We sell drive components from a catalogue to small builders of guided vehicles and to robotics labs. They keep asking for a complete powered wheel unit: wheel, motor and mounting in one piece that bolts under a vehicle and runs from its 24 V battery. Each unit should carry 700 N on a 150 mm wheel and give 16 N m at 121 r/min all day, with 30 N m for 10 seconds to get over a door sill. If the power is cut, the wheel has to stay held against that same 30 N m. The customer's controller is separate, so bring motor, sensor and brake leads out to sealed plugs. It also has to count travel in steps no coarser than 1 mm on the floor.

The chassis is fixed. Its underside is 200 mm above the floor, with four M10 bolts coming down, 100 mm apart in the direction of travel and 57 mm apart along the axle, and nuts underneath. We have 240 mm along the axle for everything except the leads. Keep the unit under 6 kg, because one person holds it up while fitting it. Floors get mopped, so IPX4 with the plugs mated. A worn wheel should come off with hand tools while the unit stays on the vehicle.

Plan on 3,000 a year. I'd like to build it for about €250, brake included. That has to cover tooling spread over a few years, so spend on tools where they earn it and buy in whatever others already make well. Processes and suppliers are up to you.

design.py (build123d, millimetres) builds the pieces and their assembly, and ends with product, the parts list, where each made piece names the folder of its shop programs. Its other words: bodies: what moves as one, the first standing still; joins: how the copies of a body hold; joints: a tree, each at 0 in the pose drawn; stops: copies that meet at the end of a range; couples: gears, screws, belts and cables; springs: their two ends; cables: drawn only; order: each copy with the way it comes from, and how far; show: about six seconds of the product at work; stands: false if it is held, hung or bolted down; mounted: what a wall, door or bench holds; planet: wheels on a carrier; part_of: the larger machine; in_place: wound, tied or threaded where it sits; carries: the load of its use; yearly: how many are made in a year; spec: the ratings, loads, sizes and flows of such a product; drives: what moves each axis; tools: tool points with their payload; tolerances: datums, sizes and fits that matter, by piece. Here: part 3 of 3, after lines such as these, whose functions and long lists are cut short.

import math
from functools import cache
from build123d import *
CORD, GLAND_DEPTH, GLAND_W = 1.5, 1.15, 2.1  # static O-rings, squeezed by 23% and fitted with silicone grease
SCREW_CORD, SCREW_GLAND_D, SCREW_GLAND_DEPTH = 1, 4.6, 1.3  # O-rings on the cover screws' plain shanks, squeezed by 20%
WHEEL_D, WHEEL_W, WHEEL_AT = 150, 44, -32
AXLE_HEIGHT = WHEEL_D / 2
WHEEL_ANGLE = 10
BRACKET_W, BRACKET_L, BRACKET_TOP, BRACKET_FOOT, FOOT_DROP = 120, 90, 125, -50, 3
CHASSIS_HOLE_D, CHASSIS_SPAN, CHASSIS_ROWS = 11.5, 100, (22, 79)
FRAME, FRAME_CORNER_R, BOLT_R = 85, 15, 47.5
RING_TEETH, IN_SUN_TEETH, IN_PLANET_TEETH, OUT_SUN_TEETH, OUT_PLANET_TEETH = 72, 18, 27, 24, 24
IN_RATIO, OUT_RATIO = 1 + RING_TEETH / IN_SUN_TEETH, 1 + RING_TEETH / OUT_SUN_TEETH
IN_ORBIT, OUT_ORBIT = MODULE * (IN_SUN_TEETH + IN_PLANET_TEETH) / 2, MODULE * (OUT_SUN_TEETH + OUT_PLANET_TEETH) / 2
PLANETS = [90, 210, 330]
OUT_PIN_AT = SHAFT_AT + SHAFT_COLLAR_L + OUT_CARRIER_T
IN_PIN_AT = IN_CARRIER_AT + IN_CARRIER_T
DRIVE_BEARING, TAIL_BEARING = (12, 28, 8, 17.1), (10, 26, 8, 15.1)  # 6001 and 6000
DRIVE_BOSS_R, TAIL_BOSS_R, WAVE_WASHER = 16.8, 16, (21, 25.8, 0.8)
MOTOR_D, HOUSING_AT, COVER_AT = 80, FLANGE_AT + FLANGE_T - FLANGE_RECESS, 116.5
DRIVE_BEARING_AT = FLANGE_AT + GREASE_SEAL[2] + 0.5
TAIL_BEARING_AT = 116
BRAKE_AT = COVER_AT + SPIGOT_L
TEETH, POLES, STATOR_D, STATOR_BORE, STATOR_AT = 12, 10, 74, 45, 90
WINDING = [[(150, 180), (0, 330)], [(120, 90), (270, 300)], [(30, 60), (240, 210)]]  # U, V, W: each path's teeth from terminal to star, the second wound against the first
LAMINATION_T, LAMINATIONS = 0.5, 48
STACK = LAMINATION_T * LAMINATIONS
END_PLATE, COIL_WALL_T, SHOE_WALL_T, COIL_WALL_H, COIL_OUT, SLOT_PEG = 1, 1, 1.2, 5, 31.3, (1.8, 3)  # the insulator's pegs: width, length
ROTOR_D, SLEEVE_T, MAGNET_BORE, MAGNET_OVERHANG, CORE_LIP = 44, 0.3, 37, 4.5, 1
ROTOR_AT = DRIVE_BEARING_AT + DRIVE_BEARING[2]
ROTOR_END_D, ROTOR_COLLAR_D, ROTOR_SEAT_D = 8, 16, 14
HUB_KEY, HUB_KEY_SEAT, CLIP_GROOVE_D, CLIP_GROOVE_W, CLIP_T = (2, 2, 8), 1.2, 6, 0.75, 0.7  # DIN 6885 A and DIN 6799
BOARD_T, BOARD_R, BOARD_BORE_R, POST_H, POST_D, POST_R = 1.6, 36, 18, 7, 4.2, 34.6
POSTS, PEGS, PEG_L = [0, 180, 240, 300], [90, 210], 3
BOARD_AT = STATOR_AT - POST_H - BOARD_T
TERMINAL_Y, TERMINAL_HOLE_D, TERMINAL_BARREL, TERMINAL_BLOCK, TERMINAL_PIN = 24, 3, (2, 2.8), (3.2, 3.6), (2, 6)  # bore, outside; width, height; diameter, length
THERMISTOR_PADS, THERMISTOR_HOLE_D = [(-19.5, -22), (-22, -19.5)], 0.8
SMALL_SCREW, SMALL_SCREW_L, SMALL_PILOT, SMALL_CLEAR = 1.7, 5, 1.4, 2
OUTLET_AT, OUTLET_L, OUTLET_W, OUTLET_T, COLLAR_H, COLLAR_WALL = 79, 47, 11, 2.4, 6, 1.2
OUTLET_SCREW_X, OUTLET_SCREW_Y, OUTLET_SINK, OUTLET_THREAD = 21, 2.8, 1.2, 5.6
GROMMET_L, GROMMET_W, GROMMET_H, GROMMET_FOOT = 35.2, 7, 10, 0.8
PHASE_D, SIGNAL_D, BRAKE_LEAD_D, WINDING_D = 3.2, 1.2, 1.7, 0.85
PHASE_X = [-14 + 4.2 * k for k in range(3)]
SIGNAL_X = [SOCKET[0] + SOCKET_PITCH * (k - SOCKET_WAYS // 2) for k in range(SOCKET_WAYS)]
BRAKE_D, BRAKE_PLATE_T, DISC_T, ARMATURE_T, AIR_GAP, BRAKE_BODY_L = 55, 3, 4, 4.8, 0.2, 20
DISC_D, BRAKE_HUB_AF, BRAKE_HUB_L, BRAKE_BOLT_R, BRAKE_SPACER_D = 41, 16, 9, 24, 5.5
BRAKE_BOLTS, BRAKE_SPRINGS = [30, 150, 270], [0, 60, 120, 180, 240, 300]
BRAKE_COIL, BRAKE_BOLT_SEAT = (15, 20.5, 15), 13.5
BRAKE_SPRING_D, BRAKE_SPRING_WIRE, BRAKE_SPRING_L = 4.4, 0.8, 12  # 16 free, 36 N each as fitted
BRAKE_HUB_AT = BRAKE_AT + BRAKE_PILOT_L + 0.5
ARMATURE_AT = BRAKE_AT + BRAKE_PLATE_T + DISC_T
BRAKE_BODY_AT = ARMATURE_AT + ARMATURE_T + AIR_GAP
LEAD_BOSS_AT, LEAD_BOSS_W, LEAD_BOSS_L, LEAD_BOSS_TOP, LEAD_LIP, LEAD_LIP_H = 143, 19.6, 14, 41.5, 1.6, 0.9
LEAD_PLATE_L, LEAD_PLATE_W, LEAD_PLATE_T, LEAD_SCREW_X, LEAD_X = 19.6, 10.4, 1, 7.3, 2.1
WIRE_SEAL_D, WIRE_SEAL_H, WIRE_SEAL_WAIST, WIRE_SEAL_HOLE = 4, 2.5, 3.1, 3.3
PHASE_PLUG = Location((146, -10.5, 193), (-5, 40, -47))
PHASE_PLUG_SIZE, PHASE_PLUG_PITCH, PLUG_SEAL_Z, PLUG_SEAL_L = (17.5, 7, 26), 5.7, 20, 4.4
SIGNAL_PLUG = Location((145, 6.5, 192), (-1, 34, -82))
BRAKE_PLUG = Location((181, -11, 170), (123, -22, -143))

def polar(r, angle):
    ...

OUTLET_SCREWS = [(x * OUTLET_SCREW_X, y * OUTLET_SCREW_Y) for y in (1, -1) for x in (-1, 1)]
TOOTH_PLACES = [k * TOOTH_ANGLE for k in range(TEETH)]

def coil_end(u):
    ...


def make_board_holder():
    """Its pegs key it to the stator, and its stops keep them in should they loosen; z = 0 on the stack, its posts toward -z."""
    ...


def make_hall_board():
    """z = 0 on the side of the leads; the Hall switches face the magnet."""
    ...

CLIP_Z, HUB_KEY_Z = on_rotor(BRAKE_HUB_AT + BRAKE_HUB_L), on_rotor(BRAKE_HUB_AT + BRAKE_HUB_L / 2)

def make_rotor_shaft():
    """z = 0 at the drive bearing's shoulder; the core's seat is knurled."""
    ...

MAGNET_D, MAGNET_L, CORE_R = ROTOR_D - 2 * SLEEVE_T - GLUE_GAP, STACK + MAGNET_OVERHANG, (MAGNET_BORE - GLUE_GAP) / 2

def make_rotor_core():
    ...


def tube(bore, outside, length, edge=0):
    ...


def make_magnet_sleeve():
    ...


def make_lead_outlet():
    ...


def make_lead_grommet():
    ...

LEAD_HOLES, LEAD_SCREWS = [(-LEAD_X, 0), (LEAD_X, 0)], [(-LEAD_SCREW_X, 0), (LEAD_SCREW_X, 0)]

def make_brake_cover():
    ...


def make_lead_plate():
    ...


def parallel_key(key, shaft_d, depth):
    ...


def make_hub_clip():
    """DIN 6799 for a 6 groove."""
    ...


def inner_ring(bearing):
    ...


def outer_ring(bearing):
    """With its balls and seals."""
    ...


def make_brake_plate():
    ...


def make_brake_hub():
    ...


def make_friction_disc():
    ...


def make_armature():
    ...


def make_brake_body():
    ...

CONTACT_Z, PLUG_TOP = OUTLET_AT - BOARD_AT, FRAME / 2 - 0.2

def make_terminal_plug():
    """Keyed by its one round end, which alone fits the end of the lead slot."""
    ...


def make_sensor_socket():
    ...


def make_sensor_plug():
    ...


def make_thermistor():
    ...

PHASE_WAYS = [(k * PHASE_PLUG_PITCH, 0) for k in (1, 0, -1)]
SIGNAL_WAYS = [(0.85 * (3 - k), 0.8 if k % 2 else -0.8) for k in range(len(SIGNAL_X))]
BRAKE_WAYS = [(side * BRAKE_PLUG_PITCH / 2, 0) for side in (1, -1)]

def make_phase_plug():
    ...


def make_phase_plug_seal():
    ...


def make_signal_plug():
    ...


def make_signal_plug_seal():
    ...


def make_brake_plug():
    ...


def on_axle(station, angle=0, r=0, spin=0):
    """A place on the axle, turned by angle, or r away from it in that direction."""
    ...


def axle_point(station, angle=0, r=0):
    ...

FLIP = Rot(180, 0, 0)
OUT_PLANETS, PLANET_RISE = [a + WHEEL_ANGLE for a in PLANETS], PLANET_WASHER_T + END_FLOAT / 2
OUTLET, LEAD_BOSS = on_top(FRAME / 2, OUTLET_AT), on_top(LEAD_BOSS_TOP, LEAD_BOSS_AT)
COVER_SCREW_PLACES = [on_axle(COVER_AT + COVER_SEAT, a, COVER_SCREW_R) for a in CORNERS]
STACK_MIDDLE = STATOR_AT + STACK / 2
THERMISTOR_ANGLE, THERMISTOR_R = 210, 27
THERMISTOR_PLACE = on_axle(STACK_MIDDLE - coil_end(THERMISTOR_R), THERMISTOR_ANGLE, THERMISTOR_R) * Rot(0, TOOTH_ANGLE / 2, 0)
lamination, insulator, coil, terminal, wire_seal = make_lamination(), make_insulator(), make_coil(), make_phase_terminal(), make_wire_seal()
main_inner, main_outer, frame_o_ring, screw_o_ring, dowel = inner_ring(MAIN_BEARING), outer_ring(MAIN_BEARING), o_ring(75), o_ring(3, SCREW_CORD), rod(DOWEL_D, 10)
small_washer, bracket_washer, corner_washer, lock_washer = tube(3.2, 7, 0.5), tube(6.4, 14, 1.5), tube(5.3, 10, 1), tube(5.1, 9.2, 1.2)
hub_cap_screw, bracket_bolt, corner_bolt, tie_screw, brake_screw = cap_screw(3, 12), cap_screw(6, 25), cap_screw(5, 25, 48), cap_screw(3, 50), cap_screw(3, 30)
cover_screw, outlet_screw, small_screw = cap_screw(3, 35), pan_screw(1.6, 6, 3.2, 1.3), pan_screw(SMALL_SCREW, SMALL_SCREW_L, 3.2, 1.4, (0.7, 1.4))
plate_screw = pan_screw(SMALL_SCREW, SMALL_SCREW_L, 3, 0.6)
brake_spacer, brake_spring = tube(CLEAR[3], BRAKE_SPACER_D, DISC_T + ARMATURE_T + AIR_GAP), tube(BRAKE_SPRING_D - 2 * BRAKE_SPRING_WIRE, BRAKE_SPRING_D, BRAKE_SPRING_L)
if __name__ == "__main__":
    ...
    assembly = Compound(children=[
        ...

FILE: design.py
        on_axle(STATOR_AT + STACK) * insulator,  # Insulator-2
        *[on_axle(STACK_MIDDLE, a) * coil for a in TOOTH_PLACES],  # Coil
        THERMISTOR_PLACE * make_thermistor(),  # Thermistor-1
        on_axle(STATOR_AT) * make_board_holder(),  # Board holder-1
        on_axle(BOARD_AT) * make_hall_board(),  # Hall board-1
        *[on_axle(BOARD_AT, a, POST_R) * FLIP * small_screw for a in POSTS],  # Board screw
        on_axle(BOARD_AT) * make_sensor_socket(),  # Sensor socket-1
        *[on_axle(BOARD_AT) * Pos(x, TERMINAL_Y) * terminal for x in PHASE_X],  # Phase terminal

        on_axle(BOARD_AT) * make_terminal_plug(),  # Terminal plug-1
        on_axle(BOARD_AT) * make_sensor_plug(),  # Sensor plug-1
        on_axle(ROTOR_AT) * make_rotor_shaft(),  # Rotor shaft-1
        on_axle(STATOR_AT) * make_rotor_core(),  # Rotor core-1
        on_axle(STATOR_AT - MAGNET_OVERHANG) * tube(MAGNET_BORE, MAGNET_D, MAGNET_L, 0.4),  # Magnet ring-1
        on_axle(STATOR_AT - MAGNET_OVERHANG) * make_magnet_sleeve(),  # Magnet sleeve-1
        on_axle(DRIVE_BEARING_AT) * inner_ring(DRIVE_BEARING),  # Drive bearing inner-1
        on_axle(DRIVE_BEARING_AT) * outer_ring(DRIVE_BEARING),  # Drive bearing outer-1
        on_axle(TAIL_BEARING_AT) * inner_ring(TAIL_BEARING),  # Tail bearing inner-1
        on_axle(TAIL_BEARING_AT) * outer_ring(TAIL_BEARING),  # Tail bearing outer-1
        on_axle(TAIL_BEARING_AT + TAIL_BEARING[2]) * tube(*WAVE_WASHER),  # Wave washer-1
        OUTLET * make_lead_grommet(),  # Lead grommet-1
        OUTLET * make_lead_outlet(),  # Lead outlet-1
        *[OUTLET * Pos(x, y, OUTLET_T - OUTLET_SINK * (y > 0)) * outlet_screw for x, y in OUTLET_SCREWS],  # Outlet screw

        on_axle(ROTOR_AT + HUB_KEY_Z) * parallel_key(HUB_KEY, ROTOR_END_D, HUB_KEY_SEAT),  # Hub key-1
        on_axle(BRAKE_HUB_AT) * make_brake_hub(),  # Brake hub-1
        on_axle(ROTOR_AT + CLIP_Z) * make_hub_clip(),  # Hub clip-1
        on_axle(BRAKE_AT) * make_brake_plate(),  # Brake plate-1
        on_axle(BRAKE_AT + BRAKE_PLATE_T) * make_friction_disc(),  # Friction disc-1
        on_axle(ARMATURE_AT) * make_armature(),  # Armature-1
        *[on_axle(BRAKE_AT + BRAKE_PLATE_T, a, BRAKE_BOLT_R) * brake_spacer for a in BRAKE_BOLTS],  # Brake spacer
        *[on_axle(ARMATURE_AT + ARMATURE_T, a, BRAKE_BOLT_R) * brake_spring for a in BRAKE_SPRINGS],  # Brake spring
        on_axle(BRAKE_BODY_AT) * make_brake_body(),  # Brake body-1
        on_axle(BRAKE_BODY_AT + 0.5) * tube(2 * BRAKE_COIL[0], 2 * BRAKE_COIL[1], BRAKE_COIL[2] - 0.5),  # Brake coil-1
        *[on_axle(BRAKE_BODY_AT + BRAKE_BOLT_SEAT, a, BRAKE_BOLT_R) * brake_screw for a in BRAKE_BOLTS],  # Brake screw
        on_axle(COVER_AT + GLAND_W / 2) * frame_o_ring,  # O-ring-3
        on_axle(COVER_AT) * make_brake_cover(),  # Brake cover-1
        *[place * Pos(0, 0, -SCREW_GLAND_DEPTH / 2) * screw_o_ring for place in COVER_SCREW_PLACES],  # Screw O-ring
        *[place * small_washer for place in COVER_SCREW_PLACES],  # Cover washer
        *[place * Pos(0, 0, 0.5) * cover_screw for place in COVER_SCREW_PLACES],  # Cover screw
        LEAD_BOSS * make_lead_plate(),  # Lead plate-1
        *[LEAD_BOSS * Pos(x, y) * wire_seal for x, y in LEAD_HOLES],  # Wire seal
        *[LEAD_BOSS * Pos(x, y, LEAD_PLATE_T) * plate_screw for x, y in LEAD_SCREWS],  # Plate screw

        PHASE_PLUG * make_phase_plug(),  # Phase plug-1
        PHASE_PLUG * Pos(0, 0, PLUG_SEAL_Z) * make_phase_plug_seal(),  # Phase plug seal-1
        SIGNAL_PLUG * make_signal_plug(),  # Signal plug-1
        SIGNAL_PLUG * make_signal_plug_seal(),  # Signal plug seal-1
        BRAKE_PLUG * make_brake_plug(),  # Brake plug-1
    ])


# ---- Leads

def lead(d, finish, points):
    """A lead through these points; a pair gives a point with its direction, else the lead runs on smoothly."""
    spots = [Vector(*(p[0] if len(p) == 2 else p)) for p in points]
    through = []
    for k, (spot, point) in enumerate(zip(spots, points)):
        before, after = spot - spots[max(k - 1, 0)], spots[min(k + 1, len(spots) - 1)] - spot
        way = Vector(*point[1]) if len(point) == 2 else sum((step.normalized() for step in (before, after) if step.length), Vector())
        through.append(["frame", [round(v, 2) for v in spot], [round(v, 3) for v in way.normalized()]])
    return {"d": d, "finish": finish, "through": through}


def into(plug, way, depth):
    """The last two points of a lead, before and inside its plug."""
    ahead = tuple(plug.z_axis.direction)
    return [(tuple((plug * Pos(*way, z)).position), ahead) for z in (-0.5, depth)]


UP, BACK, FORWARD = (0, 0, 1), (1, 0, 0), (-1, 0, 0)
OUTLET_TOP = AXLE_HEIGHT + FRAME / 2 + GROMMET_H
PHASE_RUNS = {"black": [(108, -14, 161.5), (131, -15, 180)], "#3aa6d0": [(106.5, -10, 160), (130, -11.5, 180)], "#d23c5a": [(106, -6, 157.5), (129.5, -8, 180)]}
SIGNAL_COLOURS = ["black", "grey", "#3f9b3a", "#e8781e", "#e04a3a", "#8a5a2b", "#6b4226"]
FEED_LANES, FEED_RADII, STAR_R, BRIDGE_R = (135, 105, 75), ((27.5, 27), (26.5, 25.9), (25.8, 24.7)), 28.4, 29.8  # the winding's sleeved links
SIGNAL_RUN = [(106.5, 2.5, 152.5), (132.5, 5.5, 178.5)]
BRAKE_RUNS = [[(142, -2, 126), (136, -2, 155), (123, -0.1, 183.5), (119.5, 6, 205.5), (126, 7.6, 213), (141, 9.5, 213.5), (166.5, 10, 202), (180.5, 2.5, 186.5)],
              [(142.3, 2, 126), (136.5, 1.3, 154), (123.2, 2.3, 182.5), (120.5, 8.3, 206), (127.3, 10.1, 214), (143, 11.5, 214.5), (169, 11.4, 202.5), (183, 3.7, 187.5)]]


def phase_leads():
    for (colour, run), x, way in zip(PHASE_RUNS.items(), PHASE_X, PHASE_WAYS):
        rise = [((OUTLET_AT, x, z), UP) for z in (AXLE_HEIGHT + PLUG_TOP - 4, OUTLET_TOP - 3)]
        bend = ((OUTLET_AT + 2.5, x, OUTLET_TOP + 3.5), (0.65, 0, 0.76))
        yield lead(PHASE_D, colour + " plastic", rise + [bend] + run + into(PHASE_PLUG, way, 3))


def signal_leads():
    for k, (colour, x, way) in enumerate(zip(SIGNAL_COLOURS, SIGNAL_X, SIGNAL_WAYS)):
        rise = [((OUTLET_AT, x, z), UP) for z in (AXLE_HEIGHT + PLUG_TOP - 4, OUTLET_TOP)]
        run = [(a + 0.8 * way[1], b + 0.95 * (k - 3), c - 0.8 * way[1]) for a, b, c in SIGNAL_RUN]
        bend = ((OUTLET_AT + 2, x - 0.3, OUTLET_TOP + 4), (0.75, -0.15, 0.63))
        yield lead(SIGNAL_D, colour + " plastic", rise + [bend] + run + into(SIGNAL_PLUG, way, 1.5))


def brake_leads():
    for (x, _), run, way in zip(LEAD_HOLES, BRAKE_RUNS, BRAKE_WAYS):
        rise = [((LEAD_BOSS_AT, x, AXLE_HEIGHT + r), UP) for r in (BRAKE_COIL[1] - 1, LEAD_BOSS_TOP + LEAD_PLATE_T + WIRE_SEAL_H + 0.5)]
        yield lead(BRAKE_LEAD_D, "black plastic", rise + run + into(BRAKE_PLUG, way, 2))


def over_coils(start, end, r, side):
    """Magnet wire on an arc over the front (-1) or rear (1) coil ends, down into the coil at end."""
    level, buried = (STACK_MIDDLE + side * (coil_end(r) + lift) for lift in (0.6, -0.3))
    way = int(math.copysign(1, end - start))
    return [*[axle_point(level, a, r) for a in range(start + 8 * way, end - 5 * way, 8 * way)], axle_point(buried, end, r)]


def winding_leads():
    """Both paths of a phase start in its terminal: one goes to the nearest coil, the other back along a needle lane and round the rear."""
    copper = lambda points: lead(WINDING_D, "copper", points)
    on_coil = lambda angle, r: axle_point(STACK_MIDDLE + coil_end(r) - 0.3, angle, r)
    for x, paths, lane, (front_r, rear_r) in zip(PHASE_X, WINDING, FEED_LANES, FEED_RADII):
        (near, _), (far, _) = paths
        start = round(math.degrees(math.atan2(TERMINAL_Y, x)))
        first, second = ([((at, x, AXLE_HEIGHT + TERMINAL_Y + side * WINDING_D / 2), BACK) for at in (OUTLET_AT, BOARD_AT + BOARD_T + 0.4)] for side in (1, -1))
        yield copper(first + over_coils(start, near, front_r, -1))
        along = [(axle_point(STACK_MIDDLE + side * (STACK / 2 + END_PLATE), lane, rear_r), BACK) for side in (-1, 1)]
        yield copper(second + along + over_coils(lane, far, rear_r, 1))
        for a, b in paths:
            yield copper([on_coil(a, BRIDGE_R), *over_coils(a, a + (b - a + 180) % 360 - 180, BRIDGE_R, 1)])
    ends = sorted(end for paths in WINDING for _, end in paths)
    for a, b in zip(ends, ends[1:]):
        yield copper([on_coil(a, STAR_R), *over_coils(a, b, STAR_R, 1)])


def thermistor_leads():
    for k, (x, y) in enumerate(THERMISTOR_PADS):
        bead = (THERMISTOR_PLACE * Pos(0.8 - 1.6 * k, 0, -0.6)).position
        yield lead(0.4, "white plastic", [tuple(bead), (BOARD_AT + BOARD_T + 1.5, (x + bead.Y) / 2, (AXLE_HEIGHT + y + bead.Z) / 2), ((BOARD_AT + BOARD_T - 0.2, x, AXLE_HEIGHT + y), FORWARD)])


# ---- The product

def made(folder, material, finish, **more):
    return {"folder": folder, "material": material, "finish": finish, **more}


def bought(name, finish, material, grams, **more):
    return {"bought": name, "finish": finish, "material": material, "grams": grams, **more}


def copies(name, last, first=1):
    return [f"{name}-{k}" for k in range(first, last + 1)]


def put(names, way, travel):
    return {"put": [names] if isinstance(names, str) else names, "from": list(way), "travel": travel}


def group(name, first, *steps):
    return {"group": name, "steps": [{"put": [first]}, *steps]}


def hinge(name, on, at=None):
    return {"name": name, "type": "hinge", "on": on, "moves": name, "at": at or axle_point(0), "axis": [1, 0, 0]}


def loaded_pin(k):
    """The input pin stands on its head and takes its stack in plain view; the carrier is then pressed down onto all three."""
    return group(f"loaded pin {k}", f"Input pin-{k}", put(f"Planet washer-{k + 9}", FORWARD, 20), put(f"Input needle cage-{k}", FORWARD, 20),
                 put(f"Input planet-{k}", FORWARD, 20), put(f"Planet washer-{k + 6}", FORWARD, 10))


DIE_CAST = "aluminium A380"
GEAR_STEEL, NYLON = "case-hardening steel 16MnCr5", "PA6-GF30"
BRAKE = "spring-applied electromagnetic brake, 55 mm, 2.5 N m, 24 V 12 W"
MAIN_BEARINGS = [[f"Output bearing {ring}-{k}" for ring in ("inner", "outer")] for k in (1, 2)]
PHASE_CONNECTOR, SIGNAL_CONNECTOR = "sealed 3-way power plug, 30 A", "sealed 7-way signal plug, 3 A"
BRAKE_PARTS = ["Brake plate-1", "Friction disc-1", "Armature-1", *copies("Brake spacer", 3), *copies("Brake spring", 6), "Brake body-1", "Brake coil-1"]
WHEEL_OUT = polar(1, 90 + WHEEL_ANGLE)
RATED_TORQUE, PEAK_TORQUE, RATED_RPM, WHEEL_LOAD = 16, 30, 121, 700

product = {
    "name": "Geared drive wheel module",
    "yearly": 3000,
    "part_of": "automated guided vehicle",
    "stands": False,
    "mounted": ["Bracket-1"],
    "pieces": {
        "Bracket": made("bracket", DIE_CAST, "#b4b3b0 blasted aluminium"),
        "Wheel core": made("wheel_core", DIE_CAST, "aluminium"),
        "Tyre": made("tyre", "rubber NR", "black rubber"),
        "Hub cap": made("hub_cap", "PC-ABS", "#141518 plastic"),
        "End washer": made("end_washer", "alloy steel 42CrMo4", "zinc steel"),
        "Gear case": made("gear_case", "aluminium 6063-T6", "aluminium"),
        "Output shaft": made("output_shaft", "alloy steel 42CrMo4", "steel"),
        "Seal sleeve": made("seal_sleeve", "stainless steel 420", "stainless steel"),
        "Bearing spacer": made("bearing_spacer", "free-cutting steel 11SMnPb30", "steel"),
        "Ring gear": made("ring_gear", "alloy steel 42CrMo4", "steel"),
        "Output planet": made("output_planet", GEAR_STEEL, "steel"),
        "Input planet": made("input_planet", GEAR_STEEL, "steel"),
        "Output pin": made("output_pin", GEAR_STEEL, "steel"),
        "Input pin": made("input_pin", GEAR_STEEL, "steel"),
        "Output sun": made("output_sun", GEAR_STEEL, "steel"),
        "Input sun": made("input_sun", GEAR_STEEL, "steel"),
        "First carrier": made("first_carrier", "alloy steel 42CrMo4", "steel"),
        "Carrier cheek": made("carrier_cheek", "alloy steel 42CrMo4", "steel"),
        "Adapter plate": made("adapter_plate", DIE_CAST, "#b0ada8 blasted aluminium"),
        "Motor flange": made("motor_flange", DIE_CAST, "#b0ada8 blasted aluminium"),
        "Motor housing": made("motor_housing", DIE_CAST, "aluminium"),
        "Lamination": made("lamination", "electrical steel M400-50A", "steel"),
        "Insulator": made("insulator", NYLON, "#e8e2cf plastic"),
        "Board holder": made("board_holder", NYLON, "#e8e2cf plastic"),
        "Hall board": made("hall_board", "FR4", "green plastic"),
        "Rotor shaft": made("rotor_shaft", "alloy steel 42CrMo4", "steel"),
        "Rotor core": made("rotor_core", "free-cutting steel 11SMnPb30", "steel"),
        "Magnet sleeve": made("magnet_sleeve", "stainless steel 304", "stainless steel"),
        "Lead outlet": made("lead_outlet", NYLON, "#1c1c1e plastic"),
        "Lead grommet": made("lead_grommet", "rubber EPDM", "black rubber"),
        "Brake cover": made("brake_cover", "PBT-GF30", "#36383c plastic"),
        "Lead plate": made("lead_plate", "stainless steel 304", "stainless steel"),

        "Bracket bolt": {"bought": "ISO4762 M6x25", "finish": "blackened steel"},
        "Corner bolt": {"bought": "ISO4762 M5x25", "finish": "blackened steel"},
        "Corner washer": {"bought": "ISO7089 M5", "finish": "blackened steel"},
        "Wheel bolt": {"bought": "ISO10642 M8x20"},
        "Cap screw": {"bought": "ISO4762 M3x12", "finish": "stainless steel"},
        "Cap washer": {"bought": "ISO7089 M3", "finish": "stainless steel"},
        "Cheek screw": {"bought": "ISO10642 M4x12"},
        "Tie screw": {"bought": "ISO4762 M3x50"},
        "Brake screw": {"bought": "ISO4762 M3x30"},
        "Cover screw": {"bought": "ISO4762 M3x35", "finish": "stainless steel"},
        "Cover washer": {"bought": "ISO7089 M3", "finish": "stainless steel"},
        "Outlet screw": {"bought": "ISO7045 M1.6x6"},
        "Board screw": {"bought": "TAPPING 1.7x5"},
        "Bracket dowel": {"bought": "ISO2338 4x10"},
        "Ring dowel": {"bought": "ISO2338 3x10"},
        "Frame dowel": {"bought": "ISO2338 3x12"},
        "Guide pin": {"bought": "ISO2338 3x45"},
        "Hub clip": {"bought": "DIN6799 6"},
        "O-ring": {"bought": "ORING 75x1.5"},
        "Housing O-ring": {"bought": "ORING 77.5x1.5"},
        "Screw O-ring": {"bought": "ORING 3x1"},
        "Output bearing inner": {"bought": "BEARING 6005"},
        "Output bearing outer": {"bought": "BEARING 6005"},
        "Drive bearing inner": {"bought": "BEARING 6001"},
        "Drive bearing outer": {"bought": "BEARING 6001"},
        "Tail bearing inner": {"bought": "BEARING 6000"},
        "Tail bearing outer": {"bought": "BEARING 6000"},
        "Bracket washer": bought("conical spring washer DIN 6796 M6", "blackened steel", "spring steel", 1.4),
        "Lock washer": bought("spring lock washer DIN 127 M5", "blackened steel", "spring steel", 0.4),
        "Tie washer": bought("spring lock washer DIN 7980 M3", "blackened steel", "spring steel", 0.1),
        "Plate screw": bought("low-head tapping screw for plastics 1.7x5, cross recess 0", "stainless steel", "stainless steel 304", 0.1,
                              threads=[{"male": True, "d": SMALL_SCREW, "pitch": -0.65, "from": [0, 0, 0], "to": [0, 0, -SMALL_SCREW_L]}]),
        "Wheel key": bought("parallel key DIN 6885 A 8x7x22", "steel", "steel C45", 9),
        "Hub key": bought("parallel key DIN 6885 A 2x2x8", "steel", "steel C45", 0.2),
        "Circlip": bought("circlip DIN 472 47x1.75", "blackened steel", "spring steel", 6, flexible=True),
        "Wave washer": bought("wave washer for a 26 bearing seat, 21x25.8, 2 free, 60 N at 0.8", "blackened steel", "spring steel", 0.5, flexible=True),
        "Lip seal": bought("shaft seal DIN 3760 A 30x52x7 NBR", "black rubber", "rubber NBR", 14),
        "Grease seal": bought("shaft seal DIN 3760 A 12x22x5 NBR", "black rubber", "rubber NBR", 2),
        "Sun bush": bought("flanged wrapped bronze bush 8x10x7.5, flange 15x1", "bronze", "phosphor bronze", 2.2),
        "Output needle cage": bought("needle roller cage K 8x11x13", "steel", "bearing steel 100Cr6", 2.6),
        "Input needle cage": bought("needle roller cage K 8x11x8", "steel", "bearing steel 100Cr6", 1.5),
        "Planet washer": bought("hardened shim washer DIN 988 8x14x0.5", "steel", "spring steel", 0.4),
        "Thrust washer": bought("hardened thrust washer AS 3552", "steel", "spring steel", 9),
        "Coil": bought("enamelled copper wire 0.85 mm, class 180, 25 turns", "copper", "copper", 9.5),
        "Slot liner": bought("aramid slot-liner paper 0.25 mm, class 180", "#e6dcb8 plastic", "aramid paper", 0.2),
        "Magnet ring": bought("neodymium ring magnet 43.3x37x28.5, 10 poles, N38SH", "nickel", "neodymium", 85),
        "Thermistor": bought("NTC thermistor 10 kOhm with leads", "black plastic", "epoxy", 0.02),
        "Sensor socket": bought("keyed 7-way right-angle board header, 2 mm pitch, 2 A, 125 C", "white plastic", "PPS-GF40", 0.7),
        "Sensor plug": bought("keyed 7-way crimp plug, 2 mm pitch, 2 A, 125 C", "white plastic", "PBT-GF30", 0.9),
        "Phase terminal": bought("right-angle 2 mm pin terminal with solder barrel, 25 A", "gold", "brass C360", 0.4),
        "Terminal plug": bought("keyed 3-way crimp plug for 2 mm pins, 2 mm2, 25 A, 125 C", "black plastic", "PBT-GF30", 2),
        "Brake hub": bought("square brake hub 16 mm, bore 8 with keyway", "steel", "sintered steel", 13),
        "Brake plate": bought(BRAKE, "zinc steel", "mild steel S235", 38),
        "Friction disc": bought(BRAKE, "#5a4a3a plastic", "phenolic laminate", 9),
        "Armature": bought(BRAKE, "zinc steel", "mild steel S235", 73),
        "Brake spacer": bought(BRAKE, "zinc steel", "mild steel S235", 1),
        "Brake spring": bought(BRAKE, "steel", "spring steel", 0.4),
        "Brake body": bought(BRAKE, "zinc steel", "mild steel S235", 224),
        "Brake coil": bought(BRAKE, "copper", "copper", 52),
        "Wire seal": bought("single-wire seal for 1.7 mm leads", "#e2603c rubber", "silicone", 0.1),
        "Phase plug": bought(PHASE_CONNECTOR, "#dcdcdc plastic", "PBT-GF30", 7),
        "Phase plug seal": bought(PHASE_CONNECTOR, "#d9502e rubber", "silicone", 0.3),
        "Signal plug": bought(SIGNAL_CONNECTOR, "#2a2a2c plastic", "PBT-GF30", 1.5),
        "Signal plug seal": bought(SIGNAL_CONNECTOR, "#2a9fd0 rubber", "silicone", 0.2),
        "Brake plug": bought("sealed 2-way plug, 3 A", "#2a2a2c plastic", "PBT-GF30", 1),
    },
    "bodies": {
        "frame": ["Bracket-1"],
        "wheel": ["Output shaft-1", "Wheel core-1", "Tyre-1", "Wheel key-1", "End washer-1", "Wheel bolt-1", "Hub cap-1", *copies("Cap washer", 3), *copies("Cap screw", 3),
                  "Seal sleeve-1", *copies("Output bearing inner", 2), "Bearing spacer-1", "Sun bush-1", *copies("Output pin", 3), *copies("Planet washer", 6),
                  "Carrier cheek-1", *copies("Cheek screw", 3)],
        "first carrier": ["First carrier-1", "Output sun-1", *copies("Input pin", 3), *copies("Planet washer", 12, 7)],
        "rotor": ["Rotor shaft-1", "Rotor core-1", "Magnet ring-1", "Magnet sleeve-1", "Drive bearing inner-1", "Tail bearing inner-1", "Input sun-1",
                  "Hub key-1", "Brake hub-1", "Hub clip-1", "Friction disc-1"],
        **{f"{stage.lower()} planet {k}": [f"{stage} planet-{k}", f"{stage} needle cage-{k}"] for stage in ("Output", "Input") for k in (1, 2, 3)},
        "brake": ["Armature-1"],
    },
    "joins": [
        ["Tyre-1", "Wheel core-1", "overmould"],
        ["Bracket dowel-1", "Gear case-1", "press"], ["Frame dowel-1", "Gear case-1", "press"], ["Ring gear-1", "Gear case-1", "press"], ["Lip seal-1", "Gear case-1", "press"],
        *[[dowel, "Gear case-1", "press"] for dowel in copies("Ring dowel", 3)],
        *[[ring, "Output shaft-1", "press"] for ring in copies("Output bearing inner", 2)],
        *[[ring, "Gear case-1", "press"] for ring in copies("Output bearing outer", 2)],
        ["Seal sleeve-1", "Output shaft-1", "press"], ["Sun bush-1", "Output shaft-1", "press"],
        *[[pin, plate, "press"] for pin in copies("Output pin", 3) for plate in ("Output shaft-1", "Carrier cheek-1")],
        *[[pin, "First carrier-1", "press"] for pin in copies("Input pin", 3)],
        ["Output sun-1", "First carrier-1", "press"],
        ["Input sun-1", "Rotor shaft-1", "press"], ["Rotor core-1", "Rotor shaft-1", "press"],
        ["Drive bearing inner-1", "Rotor shaft-1", "press"], ["Tail bearing inner-1", "Rotor shaft-1", "press"],
        ["Magnet ring-1", "Rotor core-1", "glue"], ["Magnet sleeve-1", "Magnet ring-1", "glue"],
        ["Grease seal-1", "Motor flange-1", "press"], ["Guide pin-1", "Motor housing-1", "press"],
        *[[f"Lamination-{k}", f"Lamination-{k + 1}", "press"] for k in range(1, LAMINATIONS)],  # by their interlocks; each stack's last sheet is pierced there instead
        *[[sheet, "Motor housing-1", "press"] for sheet in copies("Lamination", LAMINATIONS)],  # shrunk in as one stack
        *[[coil, "Insulator-1", "tie"] for coil in copies("Coil", TEETH)],  # wound tight over slot liners and both insulators
        ["Thermistor-1", f"Coil-{TOOTH_PLACES.index(THERMISTOR_ANGLE) + 1}", "glue"],
        *[["Board holder-1", sheet, "press"] for sheet in copies("Lamination", round(PEG_L / LAMINATION_T))],
        ["Sensor socket-1", "Hall board-1", "solder"],
        *[[terminal, "Hall board-1", "solder"] for terminal in copies("Phase terminal", 3)],
    ],
    "joints": [
        hinge("wheel", "frame"), hinge("first carrier", "frame"), hinge("rotor", "frame"),
        *[hinge(f"output planet {k}", "wheel", axle_point(OUT_PIN_AT, a, OUT_ORBIT)) for k, a in enumerate(OUT_PLANETS, 1)],
        *[hinge(f"input planet {k}", "first carrier", axle_point(IN_PIN_AT, a, IN_ORBIT)) for k, a in enumerate(PLANETS, 1)],
        {"name": "brake", "type": "slide", "on": "frame", "moves": "brake", "at": axle_point(ARMATURE_AT), "axis": [1, 0, 0], "range": [0, AIR_GAP]},
    ],
    "stops": [{"joint": "brake", "at": 0, "between": ["Armature-1", "Friction disc-1"]}, {"joint": "brake", "at": AIR_GAP, "between": ["Armature-1", "Brake body-1"]}],
    "springs": [{"copy": f"Brake spring-{k}", "from": ["frame", axle_point(ARMATURE_AT + ARMATURE_T + BRAKE_SPRING_L, a, BRAKE_BOLT_R)],
                 "to": ["brake", axle_point(ARMATURE_AT + ARMATURE_T, a, BRAKE_BOLT_R)]} for k, a in enumerate(BRAKE_SPRINGS, 1)],
    "couples": [
        *[{"follows": f"output planet {k}", "drive": "wheel", "ratio": -RING_TEETH / OUT_PLANET_TEETH, "between": [f"Output planet-{k}", "Ring gear-1"], "planet": True} for k in (1, 2, 3)],
        {"follows": "first carrier", "drive": "wheel", "ratio": OUT_RATIO, "between": ["Output sun-1", "Output planet-1"], "planet": True},
        *[{"follows": f"input planet {k}", "drive": "first carrier", "ratio": -RING_TEETH / IN_PLANET_TEETH, "between": [f"Input planet-{k}", "Ring gear-1"], "planet": True} for k in (1, 2, 3)],
        {"follows": "rotor", "drive": "first carrier", "ratio": IN_RATIO, "between": ["Input sun-1", "Input planet-1"], "planet": True},
    ],
    "drives": [{"joint": "wheel", "by": ["Coil-1", "Magnet ring-1"], "rated": RATED_TORQUE, "peak": PEAK_TORQUE, "speed": RATED_RPM * 6, "brake": True}],
    "tools": [{"on": "Bracket-1", "at": [sum(CHASSIS_ROWS) / 2, 0, AXLE_HEIGHT + BRACKET_TOP], "payload_kg": 71}],
    "carries": [{"on": ["Tyre-1"], "newtons": WHEEL_LOAD, "way": [0, 0, 1]}],
    # Supply: all rails come from the vehicle's separate controller, which also holds the fuse and the stop circuit.
    #   Motor: 24 V six-step, 12.5 A rated, 23 A for 10 s; phase plug, three 2 mm2 leads, terminal plug, terminals on the board, windings in star.
    #   Sensors: 5 V, 30 mA; signal plug, seven leads (ground, Hall U, V, W, 5 V, two for the thermistor), sensor plug, socket on the Hall board.
    #   Brake: 24 V 0.5 A to release, 12 V to hold open; brake plug, two leads, brake coil. A stop cuts it, and the springs apply the brake.
    "cables": [*phase_leads(), *signal_leads(), *brake_leads(), *winding_leads(), *thermistor_leads()],
    "order": [
        group("stator", "Lamination-1", *[put(sheet, BACK, 5) for sheet in copies("Lamination", LAMINATIONS, 2)],
              put(copies("Slot liner", TEETH), BACK, 30), put("Insulator-1", FORWARD, 20), put("Insulator-2", BACK, 20), {"put": copies("Coil", TEETH), "in_place": "wound"},
              put("Thermistor-1", FORWARD, 10), put("Board holder-1", FORWARD, 15)),
        group("rotor", "Rotor shaft-1", put("Rotor core-1", BACK, 50), put("Magnet ring-1", FORWARD, 55), put("Magnet sleeve-1", FORWARD, 55),
              put(["Drive bearing inner-1", "Drive bearing outer-1"], FORWARD, 35), put(["Tail bearing inner-1", "Tail bearing outer-1"], BACK, 30)),
        group("board", "Hall board-1", put(["Sensor socket-1", *copies("Phase terminal", 3)], FORWARD, 10)),
        group("flange", "Motor flange-1", put("Grease seal-1", BACK, 20)),
        group("lead plate", "Lead plate-1", put("Wire seal-1", UP, 10), put("Wire seal-2", UP, 10)),
        group("motor", "Motor housing-1", put("Guide pin-1", FORWARD, 50), put("@stator", FORWARD, 45), put("Wave washer-1", FORWARD, 50), put("@rotor", FORWARD, 65), put("@board", FORWARD, 35),
              put(copies("Board screw", 4), FORWARD, 15), put("Housing O-ring-1", FORWARD, 30), put("@flange", FORWARD, 35), put(copies("Tie washer", 3), BACK, 20), put(copies("Tie screw", 3), BACK, 55),
              put("Input sun-1", FORWARD, 20),  # the shaft's tip stands on the anvil, so that no bearing takes the force
              put(["Terminal plug-1", "Sensor plug-1"], UP, 20), put("Lead grommet-1", UP, 15), put("Lead outlet-1", UP, 15), put(copies("Outlet screw", 4), UP, 15),
              put("Hub key-1", UP, 10), put("Brake hub-1", BACK, 15), put("Hub clip-1", (0, -1, 0), 15), put(BRAKE_PARTS, BACK, 20), put(copies("Brake screw", 3), BACK, 40),
              put("O-ring-3", BACK, 45), put("Brake cover-1", BACK, 45), put(copies("Screw O-ring", 4), BACK, 10), put(copies("Cover washer", 4), BACK, 10),
              put(copies("Cover screw", 4), BACK, 50), put("@lead plate", UP, 15), put(copies("Plate screw", 2), UP, 15), put("O-ring-2", FORWARD, 20)),
        group("output", "Output shaft-1", put("Sun bush-1", BACK, 30), put(copies("Output pin", 3), BACK, 30), put(MAIN_BEARINGS[1], FORWARD, 80), put("Bearing spacer-1", FORWARD, 70)),
        *[loaded_pin(k) for k in (1, 2, 3)],
        group("first stage", "First carrier-1", put("Output sun-1", FORWARD, 10), *[put(f"@loaded pin {k}", BACK, 10) for k in (1, 2, 3)]),
        group("adapter", "Adapter plate-1", put("Thrust washer-1", FORWARD, 10)),
        # The shaft and its bearings are home before any tooth meets another; the planets then go on one at a time
        group("gearmotor", "Gear case-1", put("Circlip-1", FORWARD, 30), put("Circlip-2", BACK, 60), put(copies("Ring dowel", 3), BACK, 45), put("Ring gear-1", BACK, 40),
              put("@output", BACK, 120), put(MAIN_BEARINGS[0], FORWARD, 50), put("Seal sleeve-1", FORWARD, 45), put("Lip seal-1", FORWARD, 45),
              put(copies("Planet washer", 3), BACK, 40), put(copies("Output needle cage", 3), BACK, 40), *[put(gear, BACK, 40) for gear in copies("Output planet", 3)],
              put(copies("Planet washer", 6, 4), BACK, 25), put("Carrier cheek-1", BACK, 25), put(copies("Cheek screw", 3), BACK, 35), put("@first stage", BACK, 50),
              put(["O-ring-1", "Frame dowel-1"], BACK, 15), put("@adapter", BACK, 15), put("@motor", BACK, 25),
              put(copies("Corner washer", 4), BACK, 80), put(copies("Lock washer", 4), BACK, 80), put(copies("Corner bolt", 4), BACK, 100), put("Bracket dowel-1", FORWARD, 15)),
        group("wheel", "Wheel core-1", {"put": ["Tyre-1"], "in_place": "poured"}),  # vulcanised onto the core in its mould
        {"put": ["Bracket-1"]},
        put("@gearmotor", BACK, 140), put(copies("Bracket washer", 4), FORWARD, 20), put(copies("Bracket bolt", 4), FORWARD, 35),
        put("Wheel key-1", (0, *WHEEL_OUT), 15), put("@wheel", FORWARD, 50), put("End washer-1", FORWARD, 20), put("Wheel bolt-1", FORWARD, 30),
        put("Hub cap-1", FORWARD, 20), put(copies("Cap washer", 3), FORWARD, 15), put(copies("Cap screw", 3), FORWARD, 25),
        put(["Phase plug-1", "Phase plug seal-1"], PHASE_PLUG.z_axis.direction, 15), put(["Signal plug-1", "Signal plug seal-1"], SIGNAL_PLUG.z_axis.direction, 15),
        put("Brake plug-1", BRAKE_PLUG.z_axis.direction, 15),
    ],
    "tolerances": {"together": [["Output shaft", "Carrier cheek"]]},  # the cheek is screwed to the posts, and each pin's two holes are reamed in one pass
    "show": [{"move": {"brake": AIR_GAP}, "seconds": 0.4}, {"move": {"wheel": 720}, "seconds": 3}, {"move": {"wheel": 0}, "seconds": 2.5}, {"move": {"brake": 0}, "seconds": 0.4}],
    "spec": {"grams": 5100, "volts": 24, "watts": 203, "ip": 4,
             "loads": [{"on": "Tyre-1", "newtons": WHEEL_LOAD, "way": [0, 0, 1], "at": [WHEEL_AT, 0, 0]}, {"joint": "wheel", "newton_metres": PEAK_TORQUE}]},
}
